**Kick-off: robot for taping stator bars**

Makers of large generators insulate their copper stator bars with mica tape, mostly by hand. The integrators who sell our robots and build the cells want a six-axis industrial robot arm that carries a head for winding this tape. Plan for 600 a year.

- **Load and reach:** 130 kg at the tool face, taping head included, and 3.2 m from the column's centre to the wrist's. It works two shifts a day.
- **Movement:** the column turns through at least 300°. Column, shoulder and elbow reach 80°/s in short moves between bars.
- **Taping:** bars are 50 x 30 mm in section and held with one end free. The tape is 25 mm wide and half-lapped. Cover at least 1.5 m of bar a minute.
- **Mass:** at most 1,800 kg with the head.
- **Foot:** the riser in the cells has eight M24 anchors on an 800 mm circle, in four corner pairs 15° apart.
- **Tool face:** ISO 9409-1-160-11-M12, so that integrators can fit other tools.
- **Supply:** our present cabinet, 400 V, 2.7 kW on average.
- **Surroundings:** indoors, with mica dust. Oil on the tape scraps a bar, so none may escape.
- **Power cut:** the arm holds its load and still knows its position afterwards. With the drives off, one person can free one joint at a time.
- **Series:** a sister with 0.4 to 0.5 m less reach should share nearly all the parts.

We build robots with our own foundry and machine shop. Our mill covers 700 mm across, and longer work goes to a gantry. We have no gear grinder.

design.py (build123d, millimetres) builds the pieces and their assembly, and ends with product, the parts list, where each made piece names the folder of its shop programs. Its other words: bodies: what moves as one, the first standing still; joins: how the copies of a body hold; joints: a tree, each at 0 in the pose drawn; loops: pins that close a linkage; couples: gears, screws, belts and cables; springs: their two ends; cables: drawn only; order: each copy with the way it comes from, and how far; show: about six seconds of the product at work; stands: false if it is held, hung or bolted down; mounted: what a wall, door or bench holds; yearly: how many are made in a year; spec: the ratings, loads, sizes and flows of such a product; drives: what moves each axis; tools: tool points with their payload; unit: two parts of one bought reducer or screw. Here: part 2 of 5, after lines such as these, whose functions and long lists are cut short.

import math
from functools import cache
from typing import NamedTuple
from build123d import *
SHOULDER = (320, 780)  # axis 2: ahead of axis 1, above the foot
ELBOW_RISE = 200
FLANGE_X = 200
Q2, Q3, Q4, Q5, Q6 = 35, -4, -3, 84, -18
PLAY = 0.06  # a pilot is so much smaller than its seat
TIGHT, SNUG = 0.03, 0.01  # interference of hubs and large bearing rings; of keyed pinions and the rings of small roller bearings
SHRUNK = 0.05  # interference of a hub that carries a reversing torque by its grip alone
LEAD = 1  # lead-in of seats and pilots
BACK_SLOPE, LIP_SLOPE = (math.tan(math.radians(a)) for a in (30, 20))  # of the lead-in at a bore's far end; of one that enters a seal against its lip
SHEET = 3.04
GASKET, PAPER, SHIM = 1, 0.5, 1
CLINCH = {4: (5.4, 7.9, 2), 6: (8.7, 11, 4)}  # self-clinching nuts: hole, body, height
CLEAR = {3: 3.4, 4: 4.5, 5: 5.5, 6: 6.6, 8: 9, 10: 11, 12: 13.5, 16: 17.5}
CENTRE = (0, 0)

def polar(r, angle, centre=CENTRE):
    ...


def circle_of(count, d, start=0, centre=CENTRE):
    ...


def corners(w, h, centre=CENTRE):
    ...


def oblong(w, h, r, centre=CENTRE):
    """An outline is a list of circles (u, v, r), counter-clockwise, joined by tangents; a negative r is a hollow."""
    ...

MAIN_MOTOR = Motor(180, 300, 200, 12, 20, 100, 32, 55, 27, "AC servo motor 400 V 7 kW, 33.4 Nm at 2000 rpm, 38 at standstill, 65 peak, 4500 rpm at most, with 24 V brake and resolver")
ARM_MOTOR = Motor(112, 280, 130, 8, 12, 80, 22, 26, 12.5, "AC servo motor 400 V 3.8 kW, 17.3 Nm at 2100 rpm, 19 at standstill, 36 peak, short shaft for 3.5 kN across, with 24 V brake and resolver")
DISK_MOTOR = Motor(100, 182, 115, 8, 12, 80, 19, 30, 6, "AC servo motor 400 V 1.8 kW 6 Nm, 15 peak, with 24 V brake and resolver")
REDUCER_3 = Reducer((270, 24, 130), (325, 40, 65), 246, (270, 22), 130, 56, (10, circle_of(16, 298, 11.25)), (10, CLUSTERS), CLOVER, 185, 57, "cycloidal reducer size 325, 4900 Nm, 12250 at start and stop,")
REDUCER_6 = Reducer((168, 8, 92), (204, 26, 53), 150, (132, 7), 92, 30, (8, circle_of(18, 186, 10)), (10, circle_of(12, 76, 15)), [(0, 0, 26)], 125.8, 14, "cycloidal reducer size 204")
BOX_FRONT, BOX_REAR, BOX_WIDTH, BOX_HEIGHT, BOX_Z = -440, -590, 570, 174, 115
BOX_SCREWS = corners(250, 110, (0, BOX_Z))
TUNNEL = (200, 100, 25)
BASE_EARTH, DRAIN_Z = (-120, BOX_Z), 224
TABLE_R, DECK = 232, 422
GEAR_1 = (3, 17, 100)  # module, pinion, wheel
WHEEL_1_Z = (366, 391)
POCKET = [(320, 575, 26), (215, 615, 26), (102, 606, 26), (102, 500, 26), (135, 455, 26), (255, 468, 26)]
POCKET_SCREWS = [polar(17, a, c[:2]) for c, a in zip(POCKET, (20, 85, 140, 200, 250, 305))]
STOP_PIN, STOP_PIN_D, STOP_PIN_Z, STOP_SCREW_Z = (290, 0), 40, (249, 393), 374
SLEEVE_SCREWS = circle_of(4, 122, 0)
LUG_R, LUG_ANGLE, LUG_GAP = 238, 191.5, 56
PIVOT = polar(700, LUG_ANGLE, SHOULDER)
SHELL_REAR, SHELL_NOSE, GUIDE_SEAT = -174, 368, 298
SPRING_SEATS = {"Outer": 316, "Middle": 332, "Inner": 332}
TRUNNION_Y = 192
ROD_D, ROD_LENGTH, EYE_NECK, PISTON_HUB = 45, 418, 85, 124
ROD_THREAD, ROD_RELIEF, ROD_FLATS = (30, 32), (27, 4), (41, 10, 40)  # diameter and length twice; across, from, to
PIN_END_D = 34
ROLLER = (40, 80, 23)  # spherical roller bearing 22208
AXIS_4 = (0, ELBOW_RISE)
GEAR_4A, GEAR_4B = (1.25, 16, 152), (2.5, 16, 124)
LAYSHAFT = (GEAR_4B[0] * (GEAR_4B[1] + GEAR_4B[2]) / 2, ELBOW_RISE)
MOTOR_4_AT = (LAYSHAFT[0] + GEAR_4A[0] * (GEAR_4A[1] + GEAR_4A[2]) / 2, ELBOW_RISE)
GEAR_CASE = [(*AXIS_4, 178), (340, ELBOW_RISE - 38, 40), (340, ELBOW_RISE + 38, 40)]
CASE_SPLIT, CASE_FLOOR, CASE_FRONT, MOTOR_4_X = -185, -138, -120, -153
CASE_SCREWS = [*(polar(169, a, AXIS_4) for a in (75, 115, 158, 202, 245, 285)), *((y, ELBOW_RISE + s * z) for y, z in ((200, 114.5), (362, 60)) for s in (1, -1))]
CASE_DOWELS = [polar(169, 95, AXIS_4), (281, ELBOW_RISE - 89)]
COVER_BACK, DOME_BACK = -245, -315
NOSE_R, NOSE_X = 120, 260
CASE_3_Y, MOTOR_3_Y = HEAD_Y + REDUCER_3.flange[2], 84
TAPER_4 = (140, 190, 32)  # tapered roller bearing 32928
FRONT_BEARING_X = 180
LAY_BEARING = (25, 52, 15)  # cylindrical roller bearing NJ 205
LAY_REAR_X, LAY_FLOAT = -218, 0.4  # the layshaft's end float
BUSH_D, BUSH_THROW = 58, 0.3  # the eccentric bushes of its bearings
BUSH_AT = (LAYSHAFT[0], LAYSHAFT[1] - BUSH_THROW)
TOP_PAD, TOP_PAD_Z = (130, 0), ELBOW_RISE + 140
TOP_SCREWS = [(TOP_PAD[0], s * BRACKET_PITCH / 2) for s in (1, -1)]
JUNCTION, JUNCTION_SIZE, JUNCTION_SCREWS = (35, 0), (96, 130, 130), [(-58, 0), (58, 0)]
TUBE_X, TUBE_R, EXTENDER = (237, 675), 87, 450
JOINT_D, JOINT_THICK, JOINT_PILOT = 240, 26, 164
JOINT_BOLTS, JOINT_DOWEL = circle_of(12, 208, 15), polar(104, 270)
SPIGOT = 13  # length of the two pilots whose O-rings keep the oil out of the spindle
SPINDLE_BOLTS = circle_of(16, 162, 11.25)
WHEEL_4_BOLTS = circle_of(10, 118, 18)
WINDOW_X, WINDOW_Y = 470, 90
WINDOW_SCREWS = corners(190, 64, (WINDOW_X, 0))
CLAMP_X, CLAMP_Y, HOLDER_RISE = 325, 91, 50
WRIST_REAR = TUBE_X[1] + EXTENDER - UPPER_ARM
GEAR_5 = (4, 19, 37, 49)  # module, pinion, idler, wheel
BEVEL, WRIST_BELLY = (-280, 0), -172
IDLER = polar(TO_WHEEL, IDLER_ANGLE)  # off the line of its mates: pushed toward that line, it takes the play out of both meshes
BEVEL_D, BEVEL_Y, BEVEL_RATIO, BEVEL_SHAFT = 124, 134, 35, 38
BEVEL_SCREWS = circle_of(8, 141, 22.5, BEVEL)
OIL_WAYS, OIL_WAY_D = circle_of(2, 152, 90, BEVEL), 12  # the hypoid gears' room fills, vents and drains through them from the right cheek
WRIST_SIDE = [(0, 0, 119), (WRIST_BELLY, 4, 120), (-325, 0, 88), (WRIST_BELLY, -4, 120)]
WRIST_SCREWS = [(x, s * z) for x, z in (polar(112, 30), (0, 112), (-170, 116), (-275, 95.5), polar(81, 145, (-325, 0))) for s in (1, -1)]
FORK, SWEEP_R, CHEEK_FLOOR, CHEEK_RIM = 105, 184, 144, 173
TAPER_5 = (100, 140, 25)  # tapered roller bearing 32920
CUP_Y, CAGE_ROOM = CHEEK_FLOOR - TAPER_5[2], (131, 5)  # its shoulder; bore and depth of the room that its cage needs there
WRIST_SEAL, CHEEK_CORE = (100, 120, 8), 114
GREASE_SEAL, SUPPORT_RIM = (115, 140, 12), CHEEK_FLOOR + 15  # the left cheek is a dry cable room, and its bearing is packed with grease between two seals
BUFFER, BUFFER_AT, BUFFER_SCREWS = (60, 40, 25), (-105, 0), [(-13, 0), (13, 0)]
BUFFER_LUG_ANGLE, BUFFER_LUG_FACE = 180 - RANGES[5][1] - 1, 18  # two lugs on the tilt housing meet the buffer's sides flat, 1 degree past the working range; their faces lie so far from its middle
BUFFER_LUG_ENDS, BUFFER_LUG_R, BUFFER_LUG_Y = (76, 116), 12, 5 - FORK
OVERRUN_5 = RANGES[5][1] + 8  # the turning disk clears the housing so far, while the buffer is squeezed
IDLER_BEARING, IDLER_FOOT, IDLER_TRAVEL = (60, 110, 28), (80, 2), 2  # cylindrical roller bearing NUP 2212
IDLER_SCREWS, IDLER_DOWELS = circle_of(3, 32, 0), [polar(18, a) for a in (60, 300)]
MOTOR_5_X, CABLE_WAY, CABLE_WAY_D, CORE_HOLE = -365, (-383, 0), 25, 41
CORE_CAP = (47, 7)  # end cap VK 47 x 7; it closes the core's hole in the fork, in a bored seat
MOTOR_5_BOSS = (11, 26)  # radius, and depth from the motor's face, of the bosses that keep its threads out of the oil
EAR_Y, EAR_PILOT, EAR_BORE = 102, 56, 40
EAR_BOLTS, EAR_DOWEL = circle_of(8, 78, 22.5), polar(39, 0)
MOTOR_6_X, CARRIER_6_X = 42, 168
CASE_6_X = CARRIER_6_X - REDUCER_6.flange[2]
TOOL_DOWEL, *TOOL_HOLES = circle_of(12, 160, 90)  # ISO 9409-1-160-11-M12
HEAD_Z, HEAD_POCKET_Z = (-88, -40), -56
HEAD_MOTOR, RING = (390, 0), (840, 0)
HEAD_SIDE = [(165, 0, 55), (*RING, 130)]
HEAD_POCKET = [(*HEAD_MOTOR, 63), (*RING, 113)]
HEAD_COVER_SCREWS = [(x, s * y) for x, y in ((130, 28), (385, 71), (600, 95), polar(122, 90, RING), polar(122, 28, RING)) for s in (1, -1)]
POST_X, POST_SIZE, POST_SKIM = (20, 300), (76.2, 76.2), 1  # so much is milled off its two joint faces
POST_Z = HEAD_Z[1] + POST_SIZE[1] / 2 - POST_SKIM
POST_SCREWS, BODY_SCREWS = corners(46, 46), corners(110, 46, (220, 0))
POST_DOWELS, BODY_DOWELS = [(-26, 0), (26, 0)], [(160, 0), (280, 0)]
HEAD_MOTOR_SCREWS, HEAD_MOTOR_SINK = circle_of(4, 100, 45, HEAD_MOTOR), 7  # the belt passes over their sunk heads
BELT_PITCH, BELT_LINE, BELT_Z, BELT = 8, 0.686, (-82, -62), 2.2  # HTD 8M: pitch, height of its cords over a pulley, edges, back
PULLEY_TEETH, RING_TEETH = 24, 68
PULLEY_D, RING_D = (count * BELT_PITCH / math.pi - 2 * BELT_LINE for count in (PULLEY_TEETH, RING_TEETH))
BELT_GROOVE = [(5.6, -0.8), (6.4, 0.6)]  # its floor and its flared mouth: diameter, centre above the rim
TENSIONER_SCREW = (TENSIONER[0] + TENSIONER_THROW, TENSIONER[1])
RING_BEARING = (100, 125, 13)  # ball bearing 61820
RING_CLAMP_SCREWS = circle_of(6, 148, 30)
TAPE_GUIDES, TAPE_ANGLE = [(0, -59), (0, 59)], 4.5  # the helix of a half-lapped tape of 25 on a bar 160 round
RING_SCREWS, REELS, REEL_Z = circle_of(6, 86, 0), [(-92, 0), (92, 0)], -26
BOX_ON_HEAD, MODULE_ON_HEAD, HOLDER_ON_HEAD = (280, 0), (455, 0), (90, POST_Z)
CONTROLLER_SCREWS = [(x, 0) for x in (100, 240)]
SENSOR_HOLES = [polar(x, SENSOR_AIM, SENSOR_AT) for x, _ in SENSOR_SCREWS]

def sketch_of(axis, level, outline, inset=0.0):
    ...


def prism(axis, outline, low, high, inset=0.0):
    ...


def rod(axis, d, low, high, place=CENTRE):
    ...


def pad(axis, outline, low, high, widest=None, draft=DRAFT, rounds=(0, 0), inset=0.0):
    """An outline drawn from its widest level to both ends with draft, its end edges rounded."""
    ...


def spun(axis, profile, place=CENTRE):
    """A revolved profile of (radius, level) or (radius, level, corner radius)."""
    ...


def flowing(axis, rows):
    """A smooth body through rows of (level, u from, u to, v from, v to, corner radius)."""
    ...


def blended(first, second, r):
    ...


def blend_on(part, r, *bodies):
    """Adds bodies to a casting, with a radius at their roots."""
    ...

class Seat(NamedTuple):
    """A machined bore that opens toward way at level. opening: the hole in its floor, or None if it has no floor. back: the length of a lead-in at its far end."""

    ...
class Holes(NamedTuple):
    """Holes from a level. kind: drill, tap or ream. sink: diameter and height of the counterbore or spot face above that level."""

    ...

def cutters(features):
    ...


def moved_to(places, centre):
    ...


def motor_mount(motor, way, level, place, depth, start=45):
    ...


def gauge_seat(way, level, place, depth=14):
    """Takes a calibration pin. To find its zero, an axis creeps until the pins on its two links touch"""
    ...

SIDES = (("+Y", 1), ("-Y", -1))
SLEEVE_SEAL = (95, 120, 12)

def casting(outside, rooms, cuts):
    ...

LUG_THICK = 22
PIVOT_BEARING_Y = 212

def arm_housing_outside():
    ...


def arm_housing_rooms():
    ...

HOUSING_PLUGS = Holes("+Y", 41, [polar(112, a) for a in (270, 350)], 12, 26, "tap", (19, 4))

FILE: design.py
ARM_HOUSING_CUTS = [
    Seat("-Y", CASE_3_Y, CENTRE, REDUCER_3.case[0], 67),
    Holes("-Y", CASE_3_Y, REDUCER_3.case_bolts[1], 10, 23, "tap"),
    *motor_mount(MAIN_MOTOR, "+Y", MOTOR_3_Y, CENTRE, 24),
    Seat("-X", CASE_FLOOR, AXIS_4, TAPER_4[1] - TIGHT, TAPER_4[2], 176),
    Seat("-X", CASE_FLOOR, BUSH_AT, BUSH_D, LAY_BEARING[2], 0),
    Seat("-X", CASE_FLOOR + LAY_BEARING[2], LAYSHAFT, 44, 2, 0, 0),
    Holes("-X", CASE_SPLIT, CASE_SCREWS, 8, 18, "tap"),
    Holes("-X", CASE_SPLIT, CASE_DOWELS, 8, 12, "ream"),
    Seat("+X", NOSE_X, AXIS_4, 210, 15, 176),
    Seat("+X", NOSE_X - 15, AXIS_4, TAPER_4[1] - TIGHT, NOSE_X - 15 - FRONT_BEARING_X, 176),
    *motor_mount(ARM_MOTOR, "+X", MOTOR_4_X, MOTOR_4_AT, 25),
    Holes("+Z", TOP_PAD_Z, [*TOP_SCREWS, *moved_to(JUNCTION_SCREWS, JUNCTION)], 6, 14, "tap"),
    HOUSING_PLUGS,
    gauge_seat("-Z", -165, (0, CASE_3_Y + 18)),
    gauge_seat("+X", NOSE_X - 14, (0, ELBOW_RISE + 136)),
]


def make_arm_housing():
    return casting(arm_housing_outside(), arm_housing_rooms(), ARM_HOUSING_CUTS)


COVER_FACE = CASE_SPLIT - PAPER


@cache
def gear_cover_outside():
    with BuildPart() as part:
        add(pad("X", GEAR_CASE, COVER_FACE - 12, COVER_FACE, COVER_FACE))
        lid = pad("X", GEAR_CASE, COVER_BACK, COVER_FACE - 5, COVER_FACE, 3, (14, 0), 17)
        add(blended(lid, spun("X", [(0, COVER_BACK + 5), (130, COVER_BACK + 5), (124, COVER_BACK - 22, 14), (80, DOME_BACK, 8), (0, DOME_BACK)], AXIS_4), 5))
    return part.solid()


@cache
def gear_cover_rooms():
    with BuildPart() as part:
        add(pad("X", GEAR_CASE, COVER_BACK + 7, COVER_FACE + 10, COVER_FACE + 10, 2.5, (8, 0), 23))
        add(spun("X", [(0, -230), (122, -230), (116, COVER_BACK - 19, 10), (82, DOME_BACK + 16, 4), (55, DOME_BACK + 16), (54, DOME_BACK - 10), (0, DOME_BACK - 10)], AXIS_4))
        add(pad("X", [(*LAYSHAFT, 41)], COVER_BACK, LAY_REAR_X, draft=4), mode=Mode.SUBTRACT)
        add([pad("X", [(*place, 16)], COVER_BACK, COVER_BACK + 16, draft=4) for place in COVER_PLUGS.places], mode=Mode.SUBTRACT)
    return part.solids()


COVER_PLUGS = Holes("-X", COVER_BACK + 1, [(135, ELBOW_RISE + s * 76) for s in (1, -1)], 12, 19, "tap", (19, 3))
GEAR_COVER_CUTS = [
    Seat("+X", LAY_REAR_X, BUSH_AT, BUSH_D - 2 * SNUG, LAY_BEARING[2] + LAY_FLOAT, 0),
    Seat("+X", LAY_REAR_X - LAY_BEARING[2] - LAY_FLOAT, LAYSHAFT, 44, 2, 0, 0),
    Seat("-X", DOME_BACK, AXIS_4, 120, 12, 106),
    Holes("+X", COVER_FACE, CASE_DOWELS, 8, 14, "ream"),
    Holes("-X", COVER_FACE - 11, CASE_SCREWS, CLEAR[8], 15, sink=(14, 3)),
    COVER_PLUGS,
]


def make_gear_cover():
    return casting(gear_cover_outside(), gear_cover_rooms(), GEAR_COVER_CUTS)


# ================================================================ upper arm
def joint_flange(x, stock):
    """The front flange of tube shaft and extender, with its pilot."""
    back, pilot = x - JOINT_THICK, (JOINT_PILOT - PLAY) / 2
    return [(TUBE_R, back, 6), (JOINT_D / 2, back, 2), (JOINT_D / 2, x + stock), (pilot + stock, x + stock), (pilot + stock, x + 5 + stock), (pilot - LEAD + stock, x + 6 + stock), (0, x + 6 + stock)]


TUBE_BOSS = Holes("+Y", 101, [(322, 0)], 8, 14, "tap")  # for a clip of the user's


@cache
def tube_outside(stock=0):
    rear, front = TUBE_X
    with BuildPart() as part:
        seal = [(0, rear - stock), (89 + stock, rear - stock), (90 + stock, rear + 1 - stock), (90 + stock, NOSE_X + 6 - stock), (98, NOSE_X + 6 - stock)]
        add(Rot(90, 0, 0) * spun("X", [*seal, (98, 305, 20), (TUBE_R, 335, 30), *joint_flange(front, stock)]))
        add(pad("Y", oblong(220, 96, 22, (WINDOW_X, 0)), -WINDOW_Y, WINDOW_Y, 0))
        add(spun("Y", [(0, 80), (20, 80), (17, TUBE_BOSS.level, 2), (0, TUBE_BOSS.level)], *TUBE_BOSS.places))
    return part.solid()


def tube_rooms(stock=0):
    rear, front = TUBE_X
    with BuildPart() as part:
        pilot = [(60 + LEAD - stock, rear - 40), (60 + LEAD - stock, rear), (60 - stock, rear + LEAD), (60 - stock, rear + SPIGOT + 1 - stock), (52, rear + SPIGOT + 1 - stock)]
        add(spun("X", [(0, rear - 40), *pilot, (52, 280), (71, 335, 30), (71, front + 45), (0, front + 45)]))
        add(prism("Y", oblong(160, 58, 26, (WINDOW_X, 0)), -WINDOW_Y - 25, WINDOW_Y + 25))
    return part.solids()


TUBE_CUTS = [
    Holes("-X", TUBE_X[0], SPINDLE_BOLTS, 8, 18, "tap"),
    Holes("+X", TUBE_X[1], JOINT_BOLTS, CLEAR[12], JOINT_THICK + 1),
    Holes("+X", TUBE_X[1], [JOINT_DOWEL], 10, 12, "ream"),
    gauge_seat("+Z", 98, (NOSE_X + 22, 0)),
    TUBE_BOSS,
    *(Holes(way, s * WINDOW_Y, WINDOW_SCREWS, 6, 12, "tap") for way, s in SIDES),
]


def make_tube_shaft():
    return casting(tube_outside(), tube_rooms(), TUBE_CUTS)


@cache
def extender_outside(stock=0):
    with BuildPart() as part:
        add(Rot(90, 0, 0) * spun("X", [(0, -stock), (JOINT_D / 2, -stock), (JOINT_D / 2, 34, 5), (TUBE_R, 44, 12), *joint_flange(EXTENDER, stock)]))
        blend_on(part, 6, pad("Y", oblong(44, 104, 12, (CLAMP_X, 0)), -CLAMP_Y, -40, -40, 3))
    return part.solid()


def extender_rooms(stock=0):
    r = JOINT_PILOT / 2 - stock
    return [spun("X", [(0, -40), (r, -40), (r, 8 - stock), (74, 8 - stock), (74, EXTENDER + 45), (0, EXTENDER + 45)])]


CLAMP_SCREWS = [(CLAMP_X, z) for z in (-38, 38)]
EXTENDER_CUTS = [
    Holes("-X", 0, JOINT_BOLTS, 12, 27, "tap"),
    Holes("+X", EXTENDER, JOINT_BOLTS, CLEAR[12], JOINT_THICK + 1),
    *(Holes(way, x, [JOINT_DOWEL], 10, 12, "ream") for way, x in (("-X", 0), ("+X", EXTENDER))),
    Holes("-Y", -CLAMP_Y, CLAMP_SCREWS, 8, 16, "tap"),
]


def make_extender():
    return casting(extender_outside(), extender_rooms(), EXTENDER_CUTS)


# ================================================================ wrist
WRIST_ROWS = [(-445, -112, 112, -112, 112, 108), (-390, -134, 134, -110, 110, 88), (-300, -146, 146, -108, 108, 66), (-150, -140, 140, -95, 95, 50)]


@cache
def wrist_outside():
    with BuildPart() as part:
        add(flowing("X", WRIST_ROWS))
        add(rod("Y", 2 * SWEEP_R, -FORK, FORK), mode=Mode.SUBTRACT)
        add(spun("X", [(0, WRIST_REAR), (JOINT_D / 2, WRIST_REAR), (JOINT_D / 2, WRIST_REAR + 34, 6), (100, WRIST_REAR + 46), (0, WRIST_REAR + 46)]))
        blend_on(part, 8, pad("Y", WRIST_SIDE, FORK, CHEEK_RIM, CHEEK_RIM, -1, (10, 0)))
        blend_on(part, 8, pad("Y", WRIST_SIDE, -CHEEK_RIM, -FORK, -CHEEK_RIM, -1, (0, 10)))
        add([pad("X", oblong(34, 36, 5, (s * 138, 0)), 112, 121, draft=5) for _, s in SIDES])  # calibration pads
        add([Rot(0, s * OVERRUN_5, 0) * rod("X", 204, CASE_6_X, FLANGE_X + 60) for _, s in SIDES], mode=Mode.SUBTRACT)
    return part.solid()


@cache
def wrist_rooms():
    with BuildPart() as part:
        for _, s in SIDES:
            bosses = [[(BEVEL[0] - 200, 0, 280 + 6 * s)], *[[(*IDLER, 47)]] * (s < 0)]
            hub = rod("Y", 164, s * FORK, SUPPORT_RIM if s > 0 else -CHEEK_FLOOR)
            add(prism("Y", WRIST_SIDE, s * (FORK + 13), s * (CHEEK_RIM + 30), 14).cut(hub, *(prism("Y", boss, s * FORK, s * CHEEK_FLOOR) for boss in bosses)))
        add(rod("Y", CHEEK_CORE, -150, 150))
        add(rod("Y", BEVEL_D - 6, -150, 150, BEVEL))
        r, depth = MOTOR_5_BOSS
        motor_bosses = [prism("X", [(y, z, r), (y, 2 * z, r)], MOTOR_5_X, MOTOR_5_X + depth) for y, z in circle_of(4, ARM_MOTOR.bolt_circle, 45)]
        add(pad("Y", [(-236, -52, 36), (-236, 52, 36), (-296, 40, 51), (-296, -40, 51)], -108, 108, 0, 0.5, (8, 8)).cut(*motor_bosses))
        add(pad("X", oblong(236, 130, 60), -404, MOTOR_5_X + 2, draft=0, rounds=(18, 6)).cut(rod("X", 170, -410, MOTOR_5_X + 10)))
        add(spun("X", [(0, WRIST_REAR - 40), (79, WRIST_REAR - 40), (79, -428), (94, -418, 6), (94, MOTOR_5_X + 3, 6), (76, MOTOR_5_X + 3), (74.5, MOTOR_5_X - 3), (37, MOTOR_5_X - 3), (37, -320), (CORE_HOLE / 2, -320), (CORE_HOLE / 2, -150), (0, -150)]))
    return part.solids()


WRIST_GAUGE = gauge_seat("+X", 121, (138, 0), 10)  # its pin meets that of the turning disk
BUFFER_HOLES = Holes("-Y", -FORK - 12, moved_to(BUFFER_SCREWS, BUFFER_AT), CLEAR[6], 13, sink=(11, 3))
CAP_SEAT = Seat("+X", 2 - SWEEP_R, CENTRE, CORE_CAP[0], 10, CORE_HOLE, 3)
WRIST_CUTS = [
    Seat("-X", WRIST_REAR, CENTRE, JOINT_PILOT, 8, 150),
    Seat("-X", MOTOR_5_X - 3, CENTRE, 154, 3, 74, 0),
    *motor_mount(ARM_MOTOR, "-X", MOTOR_5_X, CENTRE, 23),
    Holes("-X", WRIST_REAR, JOINT_BOLTS, 12, 27, "tap"),
    Holes("-X", WRIST_REAR, [JOINT_DOWEL], 10, 12, "ream"),
    Seat("+Y", CHEEK_FLOOR, BEVEL, 158, CHEEK_FLOOR - BEVEL_Y, BEVEL_D - 6, 0),
    Seat("+Y", BEVEL_Y, BEVEL, BEVEL_D, 31),
    Seat("-Y", -CHEEK_FLOOR, BEVEL, BEVEL_D, 39, back=6),  # the gearbox's leading O-ring enters it from inside
    Holes("+Y", BEVEL_Y, BEVEL_SCREWS, 6, 14, "tap"),
    Holes("+Y", CHEEK_FLOOR, [CABLE_WAY], CABLE_WAY_D, 35),
    Holes("-Y", -CHEEK_FLOOR, OIL_WAYS, OIL_WAY_D, 39),
    Seat("-Y", -CHEEK_FLOOR, IDLER, IDLER_FOOT[0] + 2 * IDLER_TRAVEL, IDLER_FOOT[1], 0, 0),
    Holes("-Y", IDLER_FOOT[1] - CHEEK_FLOOR, moved_to(IDLER_SCREWS, IDLER), 12, 22, "tap"),
    Holes("-Y", IDLER_FOOT[1] - CHEEK_FLOOR, moved_to(IDLER_DOWELS, IDLER), 10, 17, "ream"),
    *(Seat(way, s * mouth, CENTRE, TAPER_5[1] - TIGHT, mouth - CUP_Y, CHEEK_CORE) for (way, s), mouth in zip(SIDES, (SUPPORT_RIM, CHEEK_FLOOR))),
    *(Seat(way, s * CUP_Y, CENTRE, *CAGE_ROOM, CHEEK_CORE, 0) for way, s in SIDES),
    *(Seat(way, s * (CUP_Y - CAGE_ROOM[1]), CENTRE, WRIST_SEAL[1], 10) for way, s in SIDES),
    *(Holes(way, s * CHEEK_RIM, WRIST_SCREWS, 6, 12, "tap") for way, s in SIDES),
    BUFFER_HOLES,
    CAP_SEAT,
    WRIST_GAUGE,
]


def make_wrist_housing():
    return casting(wrist_outside(), wrist_rooms(), WRIST_CUTS)


@cache
def wrist_cover_outside():
    with BuildPart() as part:
        add(pad("Z", WRIST_SIDE, 0, 8, draft=3))
        add(pad("Z", WRIST_SIDE, 4, 17, draft=20, rounds=(0, 6), inset=13))
        add(pad("Z", [(0, 0, 84)], 14, 20, draft=30, rounds=(0, 2)))
    return part.solid()


def wrist_cover_rooms():
    bosses = [pad("Z", [(*place, 15)], 4, 11, 11, 10) for place in WRIST_PLUGS.places]
    return pad("Z", WRIST_SIDE, -8, 10, draft=15, rounds=(0, 4), inset=17).cut(*bosses).solids()


WRIST_PLUGS = Holes("+Z", 16, [(-110, 0), (-345, 0)], 12, 16, "tap", (19, 3))
WRIST_COVER_CUTS = [Holes("+Z", 7, WRIST_SCREWS, CLEAR[6], 11, sink=(11, 3)), WRIST_PLUGS]


def make_wrist_cover():
    return casting(wrist_cover_outside(), wrist_cover_rooms(), WRIST_COVER_CUTS)


def make_cable_cover():
    """The same casting on the dry cheek, without oil holes."""
    return casting(wrist_cover_outside(), wrist_cover_rooms(), WRIST_COVER_CUTS[:1])


MOTOR_6_PAD = oblong(102, 102, 16)


@cache
def tilt_outside():
    with BuildPart() as part:
        add(Rot(90, 0, 0) * spun("X", [(0, -8), (88, -8, 8), (99, 45, 40), (99, 88), (102, 92), (102, CASE_6_X), (0, CASE_6_X)]))
        blend_on(part, 5, pad("Y", [(0, 0, 58)], -EAR_Y, EAR_Y, 0, 1))
        add(pad("Y", oblong(26, 36, 5, (43, -106)), -11, 11, 0, 2, (3, 3)))  # calibration lug
        middle = polar(BUFFER_LUG_FACE + BUFFER_LUG_R, BUFFER_LUG_ANGLE - 90)
        ends = [polar(r, BUFFER_LUG_ANGLE, middle) for r in BUFFER_LUG_ENDS]
        blend_on(part, 2, *(pad("Y", [(x, s * z, BUFFER_LUG_R) for x, z in ends], BUFFER_LUG_Y, 0, 0, rounds=(2, 0)) for _, s in SIDES))
    return part.solid()


@cache
def tilt_rooms(stock=0):
    with BuildPart() as part:
        add(prism("X", oblong(136, 140, 44), -90, MOTOR_6_X + 4))
        add(prism("X", MOTOR_6_PAD, MOTOR_6_X - stock, MOTOR_6_X + 4), mode=Mode.SUBTRACT)
        add(spun("X", [(0, 30), (30, 30), (30, 64), (78, 64, 5), (78, CASE_6_X + 30), (0, CASE_6_X + 30)]))
        add(rod("Y", EAR_BORE, -EAR_Y - 30, EAR_Y + 30))
    return part.solids()


TILT_PLUGS = [Holes(way, z, [(71, 0)], 12, 25, "tap", above=2) for way, z in (("+Z", 98.5), ("-Z", -98.5))]
TILT_GAUGE = gauge_seat("+X", 56, (0, -112))
TILT_CUTS = [
    Seat("+X", CASE_6_X, CENTRE, REDUCER_6.case[0], 41, 156),
    Holes("+X", CASE_6_X, REDUCER_6.case_bolts[1], 8, 16, "tap"),
    Seat("-X", MOTOR_6_X, CENTRE, DISK_MOTOR.pilot, 24),
    Holes("-X", MOTOR_6_X, circle_of(4, DISK_MOTOR.bolt_circle, 45), 8, 15, "tap"),
    *(Seat(way, s * EAR_Y, CENTRE, EAR_PILOT, 6, EAR_BORE) for way, s in SIDES),
    *(Holes(way, s * EAR_Y, EAR_BOLTS, 10, 39, "tap") for way, s in SIDES),
    Holes("-Y", -EAR_Y, [EAR_DOWEL], 10, 12, "ream"),
    *TILT_PLUGS,
    TILT_GAUGE,
]


def make_tilt_housing():
    return casting(tilt_outside(), tilt_rooms(), TILT_CUTS)


# ================================================================ turned pieces and gears
class Turned(NamedTuple):
    """Steps of (diameter, z where it ends) along z from start; grooves are (diameter, from, to). nose: the outer step that begins with a cone for a seal's lip, and that cone's length."""

    start: float
    outside: list
    inside: list = ()
    edge: float = 0.5
    grooves: list = ()
    nose: tuple = (None, 0)

    def contour(self, steps, side):
        """(radius, z) along the outside (side 1) or the inside (side -1), with its standing corners chamfered."""
        points, z = [], self.start
        for k, (d, end) in enumerate(steps):
            for other, level, way in ((k - 1, z, 1), (k + 1, end, -1)):
                drop = side * (d - steps[other][0]) / 2 if 0 <= other < len(steps) else math.inf
                c = min(self.edge, drop / 2)
                rise, run = (self.nose[1] * LIP_SLOPE, self.nose[1]) if (k, side, way) == (self.nose[0], 1, 1) else (c, c)
                points += [(d / 2 - side * rise, level), (d / 2, level + way * run)][::way] if c > 0 else [(d / 2, level)]
            z = end
        return [p for p in points if p[0] > self.edge]

    def solid(self):
        inner = self.contour(self.inside, -1) or [(0, self.start), (0, self.outside[-1][1])]
        with BuildPart() as part:
            add(spun("Z", [*self.contour(self.outside, 1), *inner[::-1]]))
            for d, low, high in self.grooves:
                add(ring(d, max(self.outside)[0] + 2, low, high), mode=Mode.SUBTRACT)
        return part.solid()


class Teeth(NamedTuple):
    """Involute teeth of 20 degrees, one of them on +x. For want of a gear grinder they stay as hardened, and are cut thinner by backlash, which takes up the quench"""

    module: float
    count: int
    low: float
    high: float
    backlash: float

    @property
    def tip(self):
        return self.module * (self.count + 2)

    def gaps(self):
        pitch, pressure = self.module * self.count / 2, math.radians(20)
        base, root, top = pitch * math.cos(pressure), pitch - 1.25 * self.module, self.tip / 2 + 0.2
        involute = lambda r: math.tan(math.acos(min(base / r, 1))) - math.acos(min(base / r, 1))
        half = lambda r: math.degrees(math.pi / 2 / self.count - self.backlash / 2 / pitch + involute(pitch) - involute(r))
        first, step = max(base, root), 360 / self.count
        radii = [first + (top - first) * t for t in (0, 0.1, 0.35, 0.7, 1)]
        from_gap = lambda modules: step / 2 - math.degrees(modules * self.module / root)
        filleted = base - root > self.module / 2  # a pinion's roots have the hob's fillet
        foot, edges = from_gap(0.2) if filleted else half(root), []
        for k in range(self.count):
            on = lambda r, angle: Vector(*polar(r, k * step + angle), self.low)
            for s in (-1, 1):
                edges.append(Edge.make_spline([on(r, s * half(r)) for r in radii]))
                ends = on(root, s * foot), on(first, s * half(first))
                if filleted:
                    edges.append(Edge.make_three_point_arc(ends[0], on(root + 0.22 * self.module, s * from_gap(0.475)), ends[1]))
                elif base > root:
                    edges.append(Edge.make_line(*ends))
            edges += [Edge.make_line(on(top, -half(top)), on(top, half(top))), Edge.make_line(on(root, foot), on(root, step - foot))]
        rim = Wire.make_circle(top + 2, Plane.XY.offset(self.low))
        return Solid.extrude(Face(rim, Wire.combine(edges)), (0, 0, self.high - self.low))


def ring(inside, outside, low, high):
    return spun("Z", [(inside / 2, low), (outside / 2, low), (outside / 2, high), (inside / 2, high)])


KEYS = {19: (6, 6, 2.8), 22: (6, 6, 2.8), 30: (8, 7, 3.3), 32: (10, 8, 3.3), 38: (10, 8, 3.3)}  # DIN 6885: width, height, depth in the hub


def key_bar(d, low, high, in_hub=False):
    width, _, depth = KEYS[d]
    return Pos(0, -width / 2, low) * Solid.make_box(d / 2 + depth - 0.3 * (not in_hub), width, high - low)


def turned(blank, cuts=(), teeth=None, keyed=None):
    with BuildPart() as part:
        add(blank.solid())
        if cuts:
            add(cutters(cuts), mode=Mode.SUBTRACT)
        if keyed:
            add(key_bar(keyed, blank.start - 1, blank.outside[-1][1] + 1, True), mode=Mode.SUBTRACT)
        if teeth:
            add(teeth.gaps(), mode=Mode.SUBTRACT)
    return part.part


def gland_of(d, level):
    """The groove in a pilot of diameter d that squeezes a cord of 3 to 2.5."""
    return d - 5, level - 2, level + 2


# Growth and ovality from the quench, pilots and bores take at worst 0.25 of the 0.30 in the mesh of axis 1, and 0.15 of 0.18 and 0.21 of 0.24 in those of axis 4.
# What is left ahead of reducer 1 is a quarter of an arc minute at the axis. The last mesh of axis 4 is set by its bushes, those of axis 5 by the idler.
BACKLASH = {"motor pinion": 0.03, "centre wheel": 0.27, "lay wheel": 0.15, "layshaft": 0.08, "wheel 4": 0.16, "axis 5": 0.06}

SLEEVE_RING = 100, DECK - 10
SLEEVE = Turned(218, [(SLEEVE_SEAL[0], 244), (97.5, DECK - 26), (SLEEVE_RING[0] - PLAY, DECK), (142, DECK + 8)], [(86, DECK + 8)], 1, [gland_of(*SLEEVE_RING)])
SLEEVE_CUTS = [Holes("+Z", DECK + 8, SLEEVE_SCREWS, CLEAR[6], 9)]


def make_cable_sleeve():
    return turned(SLEEVE, SLEEVE_CUTS)


STOP = Turned(STOP_PIN_Z[0], [(STOP_PIN_D - 0.1, STOP_PIN_Z[1])], edge=2, grooves=[(35, STOP_SCREW_Z - 5.5, STOP_SCREW_Z + 5.5)])


def make_stop_pin():
    return turned(STOP)


CENTRE_TEETH = Teeth(GEAR_1[0], GEAR_1[2], *WHEEL_1_Z, BACKLASH["centre wheel"])
CENTRE_BOLTS, CENTRE_WEB = circle_of(6, 142), WHEEL_1_Z[0] + 16
CENTRE_WHEEL = Turned(WHEEL_1_Z[0], [(CENTRE_TEETH.tip, WHEEL_1_Z[1])], [(120, CENTRE_WEB), (260, WHEEL_1_Z[1])])
CENTRE_DOWEL = polar(71, 30)
CENTRE_WHEEL_CUTS = [Holes("+Z", CENTRE_WEB, CENTRE_BOLTS, CLEAR[8], 17), Holes("+Z", CENTRE_WEB, [CENTRE_DOWEL], 10, 17, "ream")]


def make_centre_wheel():
    return turned(CENTRE_WHEEL, CENTRE_WHEEL_CUTS, CENTRE_TEETH)


PIVOT_END = PIVOT_BEARING_Y + ROLLER[2]
PIVOT_HUB = Turned(TRUNNION_Y - 6, [(50 - PLAY, TRUNNION_Y + 1), (56, PIVOT_BEARING_Y), (ROLLER[0] + SNUG, PIVOT_END)], [(CLEAR[16], PIVOT_END)])
END_WASHER = Turned(0, [(50, 5)], [(CLEAR[16], 5)])


def make_pivot_hub():
    return turned(PIVOT_HUB)


def make_end_washer():
    return turned(END_WASHER)


GUIDE = Turned(GUIDE_SEAT - 6, [(66, GUIDE_SEAT), (55.06, SHELL_NOSE + 6)], [(ROD_D + 0.1, SHELL_NOSE + 6)], 1, [(52, SHELL_NOSE, SHELL_NOSE + 2.15)])


def make_guide_ring():
    return turned(GUIDE)


ROD_END = -EYE_NECK - ROD_LENGTH
PISTON_FACE = ROD_END - PISTON_HUB
ROD_TIP = ROD_THREAD[1] - EYE_NECK
ROD_CUTS = [Holes("-X", ROD_END, [CENTRE], 20, 36, "tap")]


def make_piston_rod():
    """Its own thread goes into the eye, and is tightened against the shoulder by the flats."""
    thread, relief, (across, first, last) = ROD_THREAD[0] / 2, ROD_RELIEF[0] / 2, ROD_FLATS
    neck = [(relief, -EYE_NECK), (relief, ROD_RELIEF[1] - EYE_NECK), (thread, ROD_RELIEF[1] - EYE_NECK), (thread, ROD_TIP - 1.5), (thread - 1.5, ROD_TIP)]
    with BuildPart() as part:
        add(spun("X", [(0, ROD_END), (ROD_D / 2 - LEAD, ROD_END), (ROD_D / 2, ROD_END + LEAD), (ROD_D / 2, -EYE_NECK), *neck, (0, ROD_TIP)]))
        with Locations([(ROD_END + (first + last) / 2, 0, s * (across + ROD_D) / 2) for s in (1, -1)]):
            Box(last - first, ROD_D, ROD_D, mode=Mode.SUBTRACT)
        add(cutters(ROD_CUTS), mode=Mode.SUBTRACT)
    return part.part


def piston_outside():
    return Rot(90, 0, 0) * spun("X", [(0, -22), (156, -22), (155, 0, 2), (77, 0, 1), (75, 8, 3), (66, 8, 3), (63, -2, 3), (40, -2, 8), (36, PISTON_HUB + 6), (0, PISTON_HUB + 6)])


def piston_rooms():
    return [spun("X", [(0, -50), (24, -50), (20, PISTON_HUB - 32, 3), (0, PISTON_HUB - 32)])]


PISTON_CUTS = [
    Seat("+X", PISTON_HUB + 6, CENTRE, ROD_D + 0.1, 6, 0),
    Holes("-X", PISTON_HUB - 30, [CENTRE], 22, 31, sink=(33, 4)),
    Holes("-X", -22, circle_of(4, 108, 45), 8, 24),  # air passes the piston
]


def make_piston():
    return casting(piston_outside(), piston_rooms(), PISTON_CUTS)


EYE_WIDTH = 44
EYE_SIDE = [(0, 0, 52), (-66, 47, -20), (-EYE_NECK - 0.5, 25, 2), (-EYE_NECK - 0.5, -25, 2), (-66, -47, -20)]
EYE_PORT = Holes("+Y", 52, [CENTRE], 6, 15, "tap")  # grease
EYE_CUTS = [Seat("+Z", EYE_WIDTH / 2, CENTRE, ROLLER[1] - TIGHT, EYE_WIDTH + 1), Holes("-X", -EYE_NECK, [CENTRE], ROD_THREAD[0], ROD_THREAD[1] + 3.5, "tap"), EYE_PORT]


def rod_eye_outside():
    return pad("Z", EYE_SIDE, -EYE_WIDTH / 2, EYE_WIDTH / 2, 0)


def make_rod_eye():
    return casting(rod_eye_outside(), [rod("X", 90, -EYE_NECK - 5, -EYE_NECK)], EYE_CUTS)


# The eye's bearing and seals slide on the hardened pin, up to 5 each way, to where the rod's guide wants them.
PIN_HEAD, PIN_TIP = -LUG_GAP / 2 - LUG_THICK, LUG_GAP / 2 - 2 + LUG_THICK
EYE_PIN = Turned(PIN_HEAD, [(50 - PLAY, 1 - LUG_GAP / 2), (ROLLER[0] - 0.03, LUG_GAP / 2), (PIN_END_D - 0.03, PIN_TIP)], edge=1)
EYE_PIN_CUTS = [Holes("+Z", PIN_TIP, [CENTRE], 16, 28, "tap"), Holes("-Z", PIN_HEAD + 7, [CENTRE], 12, 16, "tap", (35, 7.5))]  # a puller's thread lies under the cap


def make_eye_pin():
    return turned(EYE_PIN, EYE_PIN_CUTS)


EYE = polar(LUG_R, LUG_ANGLE - Q2, SHOULDER)
PISTON_X = math.dist(EYE, PIVOT) + PISTON_FACE
# Together 64 N/mm, with 16.6 kN of preload. Pressed solid they see 780 MPa, which EN 13906-1 allows for preset springs.
# At the end of the working range their coils have 44 of gap left; the damper of axis 2 has stopped the arm before that is used up.
SPRINGS = {"Outer": (310, 24, 5.5, 760), "Middle": (250, 21, 7.3, 760), "Inner": (192, 17, 9.5, 725)}  # outside, wire, active coils, free length


def fitted_length(spring):
    return SPRING_SEATS[spring] - PISTON_X

def coil(spring):
    outside, wire, *_ = SPRINGS[spring]
    return ring(outside - 2 * wire, outside, 0, fitted_length(spring))


def make_outer_spring():
    return coil("Outer")


def make_middle_spring():
    return coil("Middle")


def make_inner_spring():
    return coil("Inner")


WHEEL_4_X, WHEEL_4_WEB = (-178, -143), -160
SPINDLE_COLLAR = FRONT_BEARING_X + TAPER_4[2]
WHEEL_4_DOWEL = polar(59, 0)
REAR_RING, FRONT_RING = (98, WHEEL_4_X[1] + 7), (120, TUBE_X[0] + 7)
SPINDLE = Turned(
    WHEEL_4_X[1],
    [(TAPER_4[0] + SNUG, FRONT_BEARING_X - 20), (TAPER_4[0] + TIGHT, SPINDLE_COLLAR), (148, SPINDLE_COLLAR + 10), (180, TUBE_X[0]), (FRONT_RING[0] - PLAY, TUBE_X[0] + SPIGOT)],
    [(REAR_RING[0], WHEEL_4_X[1] + SPIGOT + 1), (96, TUBE_X[0] + SPIGOT)],
    1,
    [gland_of(*FRONT_RING)],
)
SPINDLE_WAIST, WAIST_RAMP = (134, CASE_FLOOR + TAPER_4[2] + 2, FRONT_BEARING_X - 2), 10  # relieved between its two bearing seats
SPINDLE_CUTS = [
    Holes("+Z", TUBE_X[0], SPINDLE_BOLTS, CLEAR[8], 16),
    Holes("-Z", WHEEL_4_X[1], WHEEL_4_BOLTS, 10, 24, "tap"),
    Holes("-Z", WHEEL_4_X[1], [WHEEL_4_DOWEL], 10, 12, "ream"),
]


def make_spindle():
    (d, rear, front), top = SPINDLE_WAIST, TAPER_4[0] / 2 + 0.5
    with BuildPart() as part:
        add(turned(SPINDLE, SPINDLE_CUTS))
        add(spun("Z", [(top, rear), (top, front), (d / 2, front - WAIST_RAMP), (d / 2, rear + WAIST_RAMP)]), mode=Mode.SUBTRACT)
    return part.part


WHEEL_4_TEETH = Teeth(GEAR_4B[0], GEAR_4B[2], *WHEEL_4_X, BACKLASH["wheel 4"])
WHEEL_4 = Turned(WHEEL_4_X[0], [(WHEEL_4_TEETH.tip, WHEEL_4_X[1]), (156, CASE_FLOOR - SHIM)], [(138, WHEEL_4_WEB), (100, WHEEL_4_X[1]), (TAPER_4[0] + PLAY, CASE_FLOOR - SHIM)])
WHEEL_4_CUTS = [Holes("-Z", WHEEL_4_WEB, WHEEL_4_BOLTS, CLEAR[10], 18), Holes("-Z", WHEEL_4_WEB, [WHEEL_4_DOWEL], 10, 18, "ream")]


def make_axis_4_wheel():
    return turned(WHEEL_4, WHEEL_4_CUTS, WHEEL_4_TEETH)


SEAL_SLEEVE = Turned(DOME_BACK - 1, [(100, WHEEL_4_WEB - 8), (137, WHEEL_4_WEB), (REAR_RING[0] - PLAY, WHEEL_4_X[1] + SPIGOT)], [(86, WHEEL_4_X[1] + SPIGOT)], 1, [gland_of(*REAR_RING)])
SEAL_SLEEVE_CUTS = [Holes("+Z", WHEEL_4_WEB, WHEEL_4_BOLTS, CLEAR[10], 9)]


def make_seal_sleeve():
    return turned(SEAL_SLEEVE, SEAL_SLEEVE_CUTS)


LAY_X = (-208, -188)
LAY_TEETH, LAY_WHEEL_TEETH = Teeth(*GEAR_4B[:2], -180, -141, BACKLASH["layshaft"]), Teeth(GEAR_4A[0], GEAR_4A[2], *LAY_X, BACKLASH["lay wheel"])
JOURNAL = LAY_BEARING[0] + SNUG
LAY_SHAFT = Turned(LAY_REAR_X - LAY_BEARING[2], [(JOURNAL, LAY_REAR_X), (30 + TIGHT, LAY_X[1]), (33, LAY_TEETH.low), (LAY_TEETH.tip, LAY_TEETH.high), (31, CASE_FLOOR), (JOURNAL, CASE_FLOOR + LAY_BEARING[2])])
LAY_WHEEL = Turned(LAY_REAR_X + 2, [(52, LAY_X[0]), (LAY_WHEEL_TEETH.tip, LAY_X[1])], [(30, LAY_X[1])])
LAY_KEY, LAY_KEY_FLOOR = [(0, -209, 4), (0, -195, 4)], 11  # DIN 6885 A 8x7x22


def make_layshaft():
    with BuildPart() as part:
        add(turned(LAY_SHAFT, teeth=LAY_TEETH))
        add(prism("X", LAY_KEY, LAY_KEY_FLOOR, 20), mode=Mode.SUBTRACT)
    return part.part


def make_lay_wheel():
    return turned(LAY_WHEEL, teeth=LAY_WHEEL_TEETH, keyed=30)


# The hardened gears are tried on slip-fit bushes, which are turned until 0.02 of backlash is left at the big wheel's tightest place.
# Both bushes are then pressed in with retaining compound, their marks at that angle. This only ever moves the layshaft away from the motor.
BUSH = Turned(0, [(BUSH_D + TIGHT, LAY_BEARING[2])], [(LAY_BEARING[1] - 2, LAY_BEARING[2])])
BUSH_CUTS = [
    Seat("+Z", LAY_BEARING[2], (0, BUSH_THROW), LAY_BEARING[1] - SNUG, LAY_BEARING[2] + 0.5, lead=0.3),
    Holes("+Z", LAY_BEARING[2], [(0, -27.3)], 1, 0.5),  # marks its thick side
]


def make_layshaft_bush():
    return turned(BUSH, BUSH_CUTS)


GEAR_5_Y, EAR_BOLT_Y = (CHEEK_FLOOR + 2, CHEEK_FLOOR + 28), CHEEK_FLOOR + 8
IDLER_TOP = GEAR_5_Y[0] + 30  # the pinion's mesh is the wider one
PINION_5_TEETH, IDLER_TEETH = (Teeth(GEAR_5[0], count, GEAR_5_Y[0], IDLER_TOP, BACKLASH["axis 5"]) for count in GEAR_5[1:3])
WHEEL_5_TEETH = Teeth(GEAR_5[0], GEAR_5[3], *GEAR_5_Y, BACKLASH["axis 5"])
EAR_SPIGOT, EAR_JOURNAL, SUPPORT_BORE = (EAR_PILOT - PLAY, EAR_Y), TAPER_5[0] + TIGHT, 36
WHEEL_5 = Turned(EAR_Y - 5, [EAR_SPIGOT, (EAR_JOURNAL, CHEEK_FLOOR), (112, GEAR_5_Y[0]), (WHEEL_5_TEETH.tip, GEAR_5_Y[1])], [(SUPPORT_BORE, EAR_BOLT_Y), (100, GEAR_5_Y[1])], nose=(1, 4))
SUPPORT = Turned(EAR_Y - 5, [EAR_SPIGOT, (EAR_JOURNAL, CHEEK_FLOOR + SHIM), (GREASE_SEAL[0], SUPPORT_RIM)], [(SUPPORT_BORE, EAR_BOLT_Y), (100, SUPPORT_RIM)], 1, nose=(1, 4))
SUPPORT_CUTS = [Holes("+Z", EAR_BOLT_Y, EAR_BOLTS, CLEAR[10], EAR_BOLT_Y - EAR_Y + 1)]
WHEEL_5_CUTS = [*SUPPORT_CUTS, Holes("-Z", EAR_Y, [EAR_DOWEL], 10, 12, "ream")]
IDLER_SHOULDER, IDLER_SCREW_Y, PINION_5_FACE = IDLER_TOP - IDLER_BEARING[2], CHEEK_FLOOR + 19, IDLER_TOP - 6
IDLER_WHEEL = Turned(GEAR_5_Y[0], [(IDLER_TEETH.tip, IDLER_TOP)], [(102, IDLER_SHOULDER), (IDLER_BEARING[1] - TIGHT, IDLER_TOP)])
IDLER_PIN = Turned(
    CHEEK_FLOOR - IDLER_FOOT[1],
    [(IDLER_FOOT[0], IDLER_SHOULDER - 1), (70, IDLER_SHOULDER), (IDLER_BEARING[0] - 0.01, IDLER_TOP + 5)],
    [(10, IDLER_SCREW_Y), (51, IDLER_TOP + 5)],
    grooves=[(57, IDLER_TOP, IDLER_TOP + 2.15)],
)
# The pin is shifted under its screws until both meshes are tight, then dowelled; the dowel holes, reamed in place on the robot, are here made beforehand
IDLER_PIN_CUTS = [Holes("+Z", IDLER_SCREW_Y, IDLER_SCREWS, 14, 22), Holes("+Z", IDLER_SCREW_Y, IDLER_DOWELS, 10, 22, "ream")]
PINION_5 = Turned(GEAR_5_Y[0], [(PINION_5_TEETH.tip, IDLER_TOP)], [(BEVEL_SHAFT - SHRUNK, PINION_5_FACE), (48, IDLER_TOP)])  # keyed, and shrunk on dry: the grip alone holds 760 N m against a peak of 700


def make_axis_5_wheel():
    return turned(WHEEL_5, WHEEL_5_CUTS, WHEEL_5_TEETH)


def make_support_shaft():
    return turned(SUPPORT, SUPPORT_CUTS)


def make_idler():
    return turned(IDLER_WHEEL, teeth=IDLER_TEETH)


def make_idler_pin():
    return turned(IDLER_PIN, IDLER_PIN_CUTS)


def make_axis_5_pinion():
    return turned(PINION_5, teeth=PINION_5_TEETH, keyed=BEVEL_SHAFT)


DISK_SEAT = 181
DISK = Turned(CARRIER_6_X - 5, [(168, 174), (200, FLANGE_X)], [(REDUCER_6.face[0], CARRIER_6_X), (35, FLANGE_X - 8), (100, FLANGE_X)], 1)
DISK_CUTS = [
    Holes("+Z", DISK_SEAT, REDUCER_6.carrier_bolts[1], CLEAR[10], 14, sink=(17, 11.5)),
    Holes("+Z", FLANGE_X, TOOL_HOLES, 12, 18, "tap"),
    Holes("+Z", FLANGE_X, [TOOL_DOWEL], 12, 12, "ream"),
    gauge_seat("+X", 100, (0, FLANGE_X - 16), 9),
]


def make_turning_disk():
    return turned(DISK, DISK_CUTS)


DAMPER = oblong(50, 42, 8)
DAMPER_HEIGHT, DAMPER_SEAT = 36, 8


def damper_hole():
    return spun("Z", [(0, -1), (3.2, -1), (3.4, DAMPER_SEAT), (7, DAMPER_SEAT), (8, DAMPER_HEIGHT + 1), (0, DAMPER_HEIGHT + 1)])


def make_damper():
    with BuildPart() as part:
        add(pad("Z", DAMPER, 0, DAMPER_HEIGHT, draft=3, rounds=(0, 5)))
        add(damper_hole(), mode=Mode.SUBTRACT)
    return part.part


# ================================================================ taping head
ADAPTER = Turned(-6, [(100 - PLAY, 0), (200, POST_X[0])], [(25, POST_X[0])], 1)
ADAPTER_BOLTS = TOOL_HOLES[::2]
ADAPTER_CUTS = [
    Holes("-Z", 0, ADAPTER_BOLTS, CLEAR[12], 21),
    Holes("-Z", 0, [TOOL_DOWEL], 12, 21, "ream"),
    Holes("-Z", 5, POST_SCREWS, CLEAR[10], 16, sink=(17, 11.5)),
    Holes("+Z", POST_X[0], POST_DOWELS, 8, 12, "ream"),
]


def make_head_adapter():
    return turned(ADAPTER, ADAPTER_CUTS)


HOLDER_SCREWS = [(HOLDER_ON_HEAD[0] + x, POST_Z) for x in (-38, 38)]
POST_CUTS = [
    Holes("-X", POST_X[0], POST_SCREWS, 10, 24, "tap"),
    Holes("-X", POST_X[0], POST_DOWELS, 8, 12, "ream"),
    Holes("-Z", HEAD_Z[1], BODY_SCREWS, 10, 24, "tap"),
    Holes("-Z", HEAD_Z[1], BODY_DOWELS, 8, 12, "ream"),
    Holes("+Z", POST_Z + POST_SIZE[1] / 2, CONTROLLER_SCREWS, 8, 18, "tap"),
    Holes("-Y", -POST_SIZE[0] / 2, HOLDER_SCREWS, 8, 18, "tap"),
]


def make_head_post():
    with BuildPart() as part:
        with BuildSketch(Plane.YZ.offset(POST_X[0])), Locations((0, POST_Z + POST_SKIM / 2)):
            Rectangle(POST_SIZE[0], POST_SIZE[1] - POST_SKIM)
        extrude(amount=POST_X[1] - POST_X[0])
        add(cutters(POST_CUTS), mode=Mode.SUBTRACT)
    return part.part


RING_BEARING_Z = HEAD_Z[1] - RING_BEARING[2]
HEAD_BODY_CUTS = [
    Seat("-Z", HEAD_POCKET_Z, RING, 116, 5, lead=0),
    Seat("+Z", HEAD_Z[1], RING, RING_BEARING[1] - TIGHT, RING_BEARING[2] - TIGHT, 100),  # the ring stands just proud, so that its clamp grips it
    Holes("+Z", HEAD_Z[1], BODY_DOWELS, 8, 12, "ream"),
    Seat("-Z", HEAD_POCKET_Z, HEAD_MOTOR, 80, 17),
    Holes("-Z", HEAD_POCKET_Z + HEAD_MOTOR_SINK, HEAD_MOTOR_SCREWS, CLEAR[6], 10, sink=(11, HEAD_MOTOR_SINK + 0.5)),
    Holes("-Z", HEAD_Z[1] - 25, BODY_SCREWS, CLEAR[10], 26, sink=(17, 23.5)),
    Holes("-Z", HEAD_Z[0], HEAD_COVER_SCREWS, 6, 14, "tap"),
    Holes("-Z", HEAD_POCKET_Z, [TENSIONER_SCREW], 8, 19, "tap"),
    Holes("+Z", HEAD_Z[1], [*moved_to(RING_CLAMP_SCREWS, RING), *SENSOR_HOLES], 6, 18, "tap"),
    Holes("-Z", HEAD_Z[0], [(BOX_ON_HEAD[0] + x, 0) for x in (-140, 30)], 6, 14, "tap"),
]


def make_head_body():
    return casting(prism("Z", HEAD_SIDE, *HEAD_Z), [prism("Z", HEAD_POCKET, HEAD_Z[0] - 1, HEAD_POCKET_Z)], HEAD_BODY_CUTS)


# Ring and pulley are flanged on opposite sides, which keeps the belt on both.
WINDING_RING = Turned(BELT_Z[0] - 2, [(RING_D, BELT_Z[1] + 1), (180, -58), (108, RING_BEARING_Z), (RING_BEARING[0] + SNUG, REEL_Z)], [(70, REEL_Z)], grooves=[(96.5, HEAD_Z[1], HEAD_Z[1] + 3.15)])  # its bearing's seat is only snug: the aluminium tightens as it warms
RING_CUTS = [Holes("+Z", REEL_Z, RING_SCREWS, 6, 14, "tap")]
PULLEY = Turned(BELT_Z[0] - 4, [(70, BELT_Z[0] - 1), (PULLEY_D, BELT_Z[1] + 2)], [(19 - TIGHT, BELT_Z[1] + 2)])
REEL_ARM = [(*REELS[0], 26), (0, -13, 58), (*REELS[1], 26), (0, 13, 58)]
REEL_FACE, REEL_WIDTH = REEL_Z + 40, 25
FELT, REEL_PIN_END = 3, REEL_FACE + REEL_WIDTH + 2.3  # the squeezed felt brakes the reel and keeps the tape taut
REEL_PIN = Turned(REEL_Z + SHEET, [(40, REEL_FACE), (24.7, REEL_PIN_END)])
REEL_PIN_CUTS = [Holes("-Z", REEL_PIN.start, [CENTRE], 8, 16, "tap"), Holes("+Z", REEL_PIN_END, [CENTRE], 8, 16, "tap")]


def groove_places(d, count, rise):
    return circle_of(count, d + 2 * rise)


def belt_grooves(d, count, low, high):
    return [Holes("+Z", high, groove_places(d, count, rise), width, high - low, above=0) for width, rise in BELT_GROOVE]


def make_winding_ring():
    return turned(WINDING_RING, [*RING_CUTS, *belt_grooves(RING_D, RING_TEETH, WINDING_RING.start - 1, BELT_Z[1] + 1)])


def make_drive_pulley():
    return turned(PULLEY, belt_grooves(PULLEY_D, PULLEY_TEETH, BELT_Z[0] - 1, BELT_Z[1] + 3), keyed=19)


GUIDE_D, GUIDE_FOOT, GUIDE_LEGS, GUIDE_BEND = 8, -7, (34, 44), 40


def make_tape_guide():
    """The tape runs from its reel round the slanted leg, which lays it on the bar at the helix angle."""
    with BuildPart() as part:
        with BuildLine(Plane.XZ):
            stem = Line((0, GUIDE_FOOT), (0, GUIDE_FOOT + GUIDE_LEGS[0]))
            bend = JernArc(stem @ 1, stem % 1, GUIDE_BEND, -TAPE_ANGLE)
            PolarLine(bend @ 1, GUIDE_LEGS[1], 90 - TAPE_ANGLE)
        with BuildSketch(Plane.XY.offset(GUIDE_FOOT)):
            Circle(GUIDE_D / 2)
        sweep()
    return part.part


def make_reel_pin():
    return turned(REEL_PIN, REEL_PIN_CUTS)


# ================================================================ sheet
def round_holes(places, d):
    return [[(*place, d / 2)] for place in places]


def clinched(way, level, places, d):
    """Holes for self-clinching nuts on the far face."""
    return Holes(way, level, places, CLINCH[d][0], 5)


def shrunk(outline, by):
    return [(u, v, r - by) for u, v, r in outline]


class Plate(NamedTuple):
    """A flat piece on z = 0. holes are outlines; drilled are Holes."""

    outline: list
    holes: list
    drilled: list = ()
    thick: float = SHEET

    def solid(self):
        with BuildPart() as part:
            extrude(sketch_of("Z", 0, self.outline), self.thick, dir=(0, 0, 1))
            add([*(prism("Z", hole, -1, self.thick + 1) for hole in self.holes), *cutters(self.drilled)], mode=Mode.SUBTRACT)
        return part.part


class Folded(NamedTuple):
    """A strip, centred on y, whose outer face runs through corners (x, z), turning left. holes: (leg, outline in the distance from that leg's first corner and y)."""

    path: list
    width: float
    holes: list
    drilled: list = ()
    radius: float = 4

    def leg(self, k):
        a, b = (Vector(x, 0, z) for x, z in self.path[k : k + 2])
        return Plane(a, x_dir=b - a, z_dir=(b - a).cross(Vector(0, 1, 0)))

    def solid(self):
        normals = [self.leg(k).z_dir for k in range(len(self.path) - 1)]
        mitres = [(a + b) * (SHEET / (1 + a.dot(b))) for a, b in zip([normals[0], *normals], [*normals, normals[-1]])]
        inner = [(x + m.X, z + m.Z) for (x, z), m in zip(self.path, mitres)]
        with BuildPart() as part:
            with BuildSketch(Plane.XZ) as section:
                with BuildLine():
                    Polyline(*self.path, *inner[::-1], close=True)
                make_face()
                for points, r in ((self.path, self.radius + SHEET), (inner, self.radius)):
                    fillet([section.vertices().sort_by_distance((*p, 0))[0] for p in points[1:-1]], r)
            extrude(amount=self.width / 2, both=True)
            add([*(self.leg(k) * prism("Z", hole, -1, SHEET + 1) for k, hole in self.holes), *cutters(self.drilled)], mode=Mode.SUBTRACT)
        return part.part


# The connector box lies with x across the robot, y downward and z rearward.
BOX_DEPTH, BOX_LIP = BOX_FRONT - BOX_REAR, 34
PLATE_SCREWS, LID_SCREWS = corners(BOX_WIDTH - 46, 140), corners(BOX_HEIGHT - 40, 80, (0, BOX_DEPTH / 2))
BOX_WALL = Folded(
    [(BOX_LIP - BOX_WIDTH / 2, BOX_DEPTH), (-BOX_WIDTH / 2, BOX_DEPTH), (-BOX_WIDTH / 2, 0), (BOX_WIDTH / 2, 0), (BOX_WIDTH / 2, BOX_DEPTH), (BOX_WIDTH / 2 - BOX_LIP, BOX_DEPTH)],
    BOX_HEIGHT,
    [(2, hole) for hole in (oblong(*TUNNEL, (BOX_WIDTH / 2, 0)), [(BOX_WIDTH / 2 + BASE_EARTH[0], 0, 12)], *round_holes(moved_to(BOX_SCREWS, (BOX_WIDTH / 2, -BOX_Z)), CLEAR[8]))],
    [clinched("+Z", BOX_DEPTH, PLATE_SCREWS, 6), clinched("+X", BOX_WIDTH / 2, LID_SCREWS, 6), clinched("-X", -BOX_WIDTH / 2, LID_SCREWS, 6)],
)
LID_HALF, LID_LIP = BOX_WIDTH / 2 + SHEET, 40
LID_RISE = 4 + SHEET
LID_HOLE = LID_LIP - LID_RISE - 20
BOX_LID = Folded(
    [(-LID_HALF, LID_LIP), (-LID_HALF, 0), (LID_HALF, 0), (LID_HALF, LID_LIP)],
    BOX_DEPTH,
    [(leg, [(s, y, CLEAR[6] / 2)]) for leg, s in ((0, LID_HOLE), (2, LID_LIP - LID_HOLE)) for y in (-40, 40)],
)
PANELS = [(166, 0), (-8, 0)]
PANEL_SCREWS = corners(144, 136)
POWER_SOCKET, EARTH = (-135, 0), (-215, -68)
POWER_SCREWS = corners(32, 130)  # Han 24 B bulkhead housing


class Socket(NamedTuple):
    place: tuple
    shell: float
    flange: float
    pitch: float


# No plug fits another's socket, and no socket holds both drive voltage and signals.
SIGNAL_SOCKET = Socket((-215, 38), 29, 38, 29.4)  # MIL-DTL-5015, shell 20
TOOL_SIGNAL_SOCKET = Socket((-226, -22), 20, 30, 23)  # MIL-DTL-26482, shell 14
TOOL_POWER_SOCKET = Socket((-184, -22), 23, 29, 22.6)  # M23 servo connector
ROUND_SOCKETS = SIGNAL_SOCKET, TOOL_SIGNAL_SOCKET, TOOL_POWER_SOCKET
CONNECTION_PLATE = Plate(
    oblong(BOX_WIDTH, BOX_HEIGHT + 8, 4),
    [*round_holes(PLATE_SCREWS, CLEAR[6]), *(oblong(120, 110, 10, place) for place in PANELS), oblong(36, 112, 4, POWER_SOCKET), *([(*s.place, s.shell / 2 + 0.5)] for s in ROUND_SOCKETS)],
    [
        clinched("+Z", SHEET, [EARTH, *(p for place in PANELS for p in moved_to(PANEL_SCREWS, place))], 6),
        clinched("+Z", SHEET, moved_to(POWER_SCREWS, POWER_SOCKET), 4),
        Holes("+Z", SHEET, [p for s in ROUND_SOCKETS for p in corners(s.pitch, s.pitch, s.place)], 3, 5, "tap"),
    ],
)
PANEL = Plate(oblong(166, 160, 4), round_holes(PANEL_SCREWS, CLEAR[6]))
BACKUP, BACKUP_SCREWS = (100, 90, 80), [(-35, 0), (35, 0)]  # feeds the brake buttons in a power cut; it hangs inside its panel and passes through the opening behind it
BACKUP_PANEL = Plate(PANEL.outline, [*PANEL.holes, *round_holes(BACKUP_SCREWS, CLEAR[6])])

BOARD, STANDOFF = 1.6, 16
MEASURING_AT, MEASURING_SIZE, MEASURING_HOLES = (172, 528), (130, 66), corners(120, 56)
BRAKE_AT, BRAKE_SIZE, BRAKE_HOLES = (180, 584), (156, 36), [*corners(146, 26), (-21, -13), (21, -13)]
BUTTONS, BUTTON_D, BUTTON_PINS = [(21 * k, 5) for k in range(-3, 4)], 12, [(0, -2.54), (0, 2.54)]  # one for each brake, and one that enables them
POCKET_GLANDS, GLANDS = [(268, 522), (288, 548)], [(20, 14), (12, 6)]  # thread, cable
MEASURING_PLUGS = {"link": (-56, 0), "battery": (30, 27), "resolver 1": (40, -27), "resolver 2": (58, 4), "arm": (48, 0)}
BRAKE_PLUG = (-42, -9)
POCKET_COVER = Plate(
    POCKET,
    [*round_holes(POCKET_SCREWS, CLEAR[6]), *round_holes(moved_to(BUTTONS, BRAKE_AT), BUTTON_D + 0.4), *([(*place, d / 2 + 0.25)] for place, (d, _) in zip(POCKET_GLANDS, GLANDS))],
    [Holes("+Z", SHEET, [*moved_to(MEASURING_HOLES, MEASURING_AT), *moved_to(BRAKE_HOLES, BRAKE_AT)], 4.2, 4)],
)
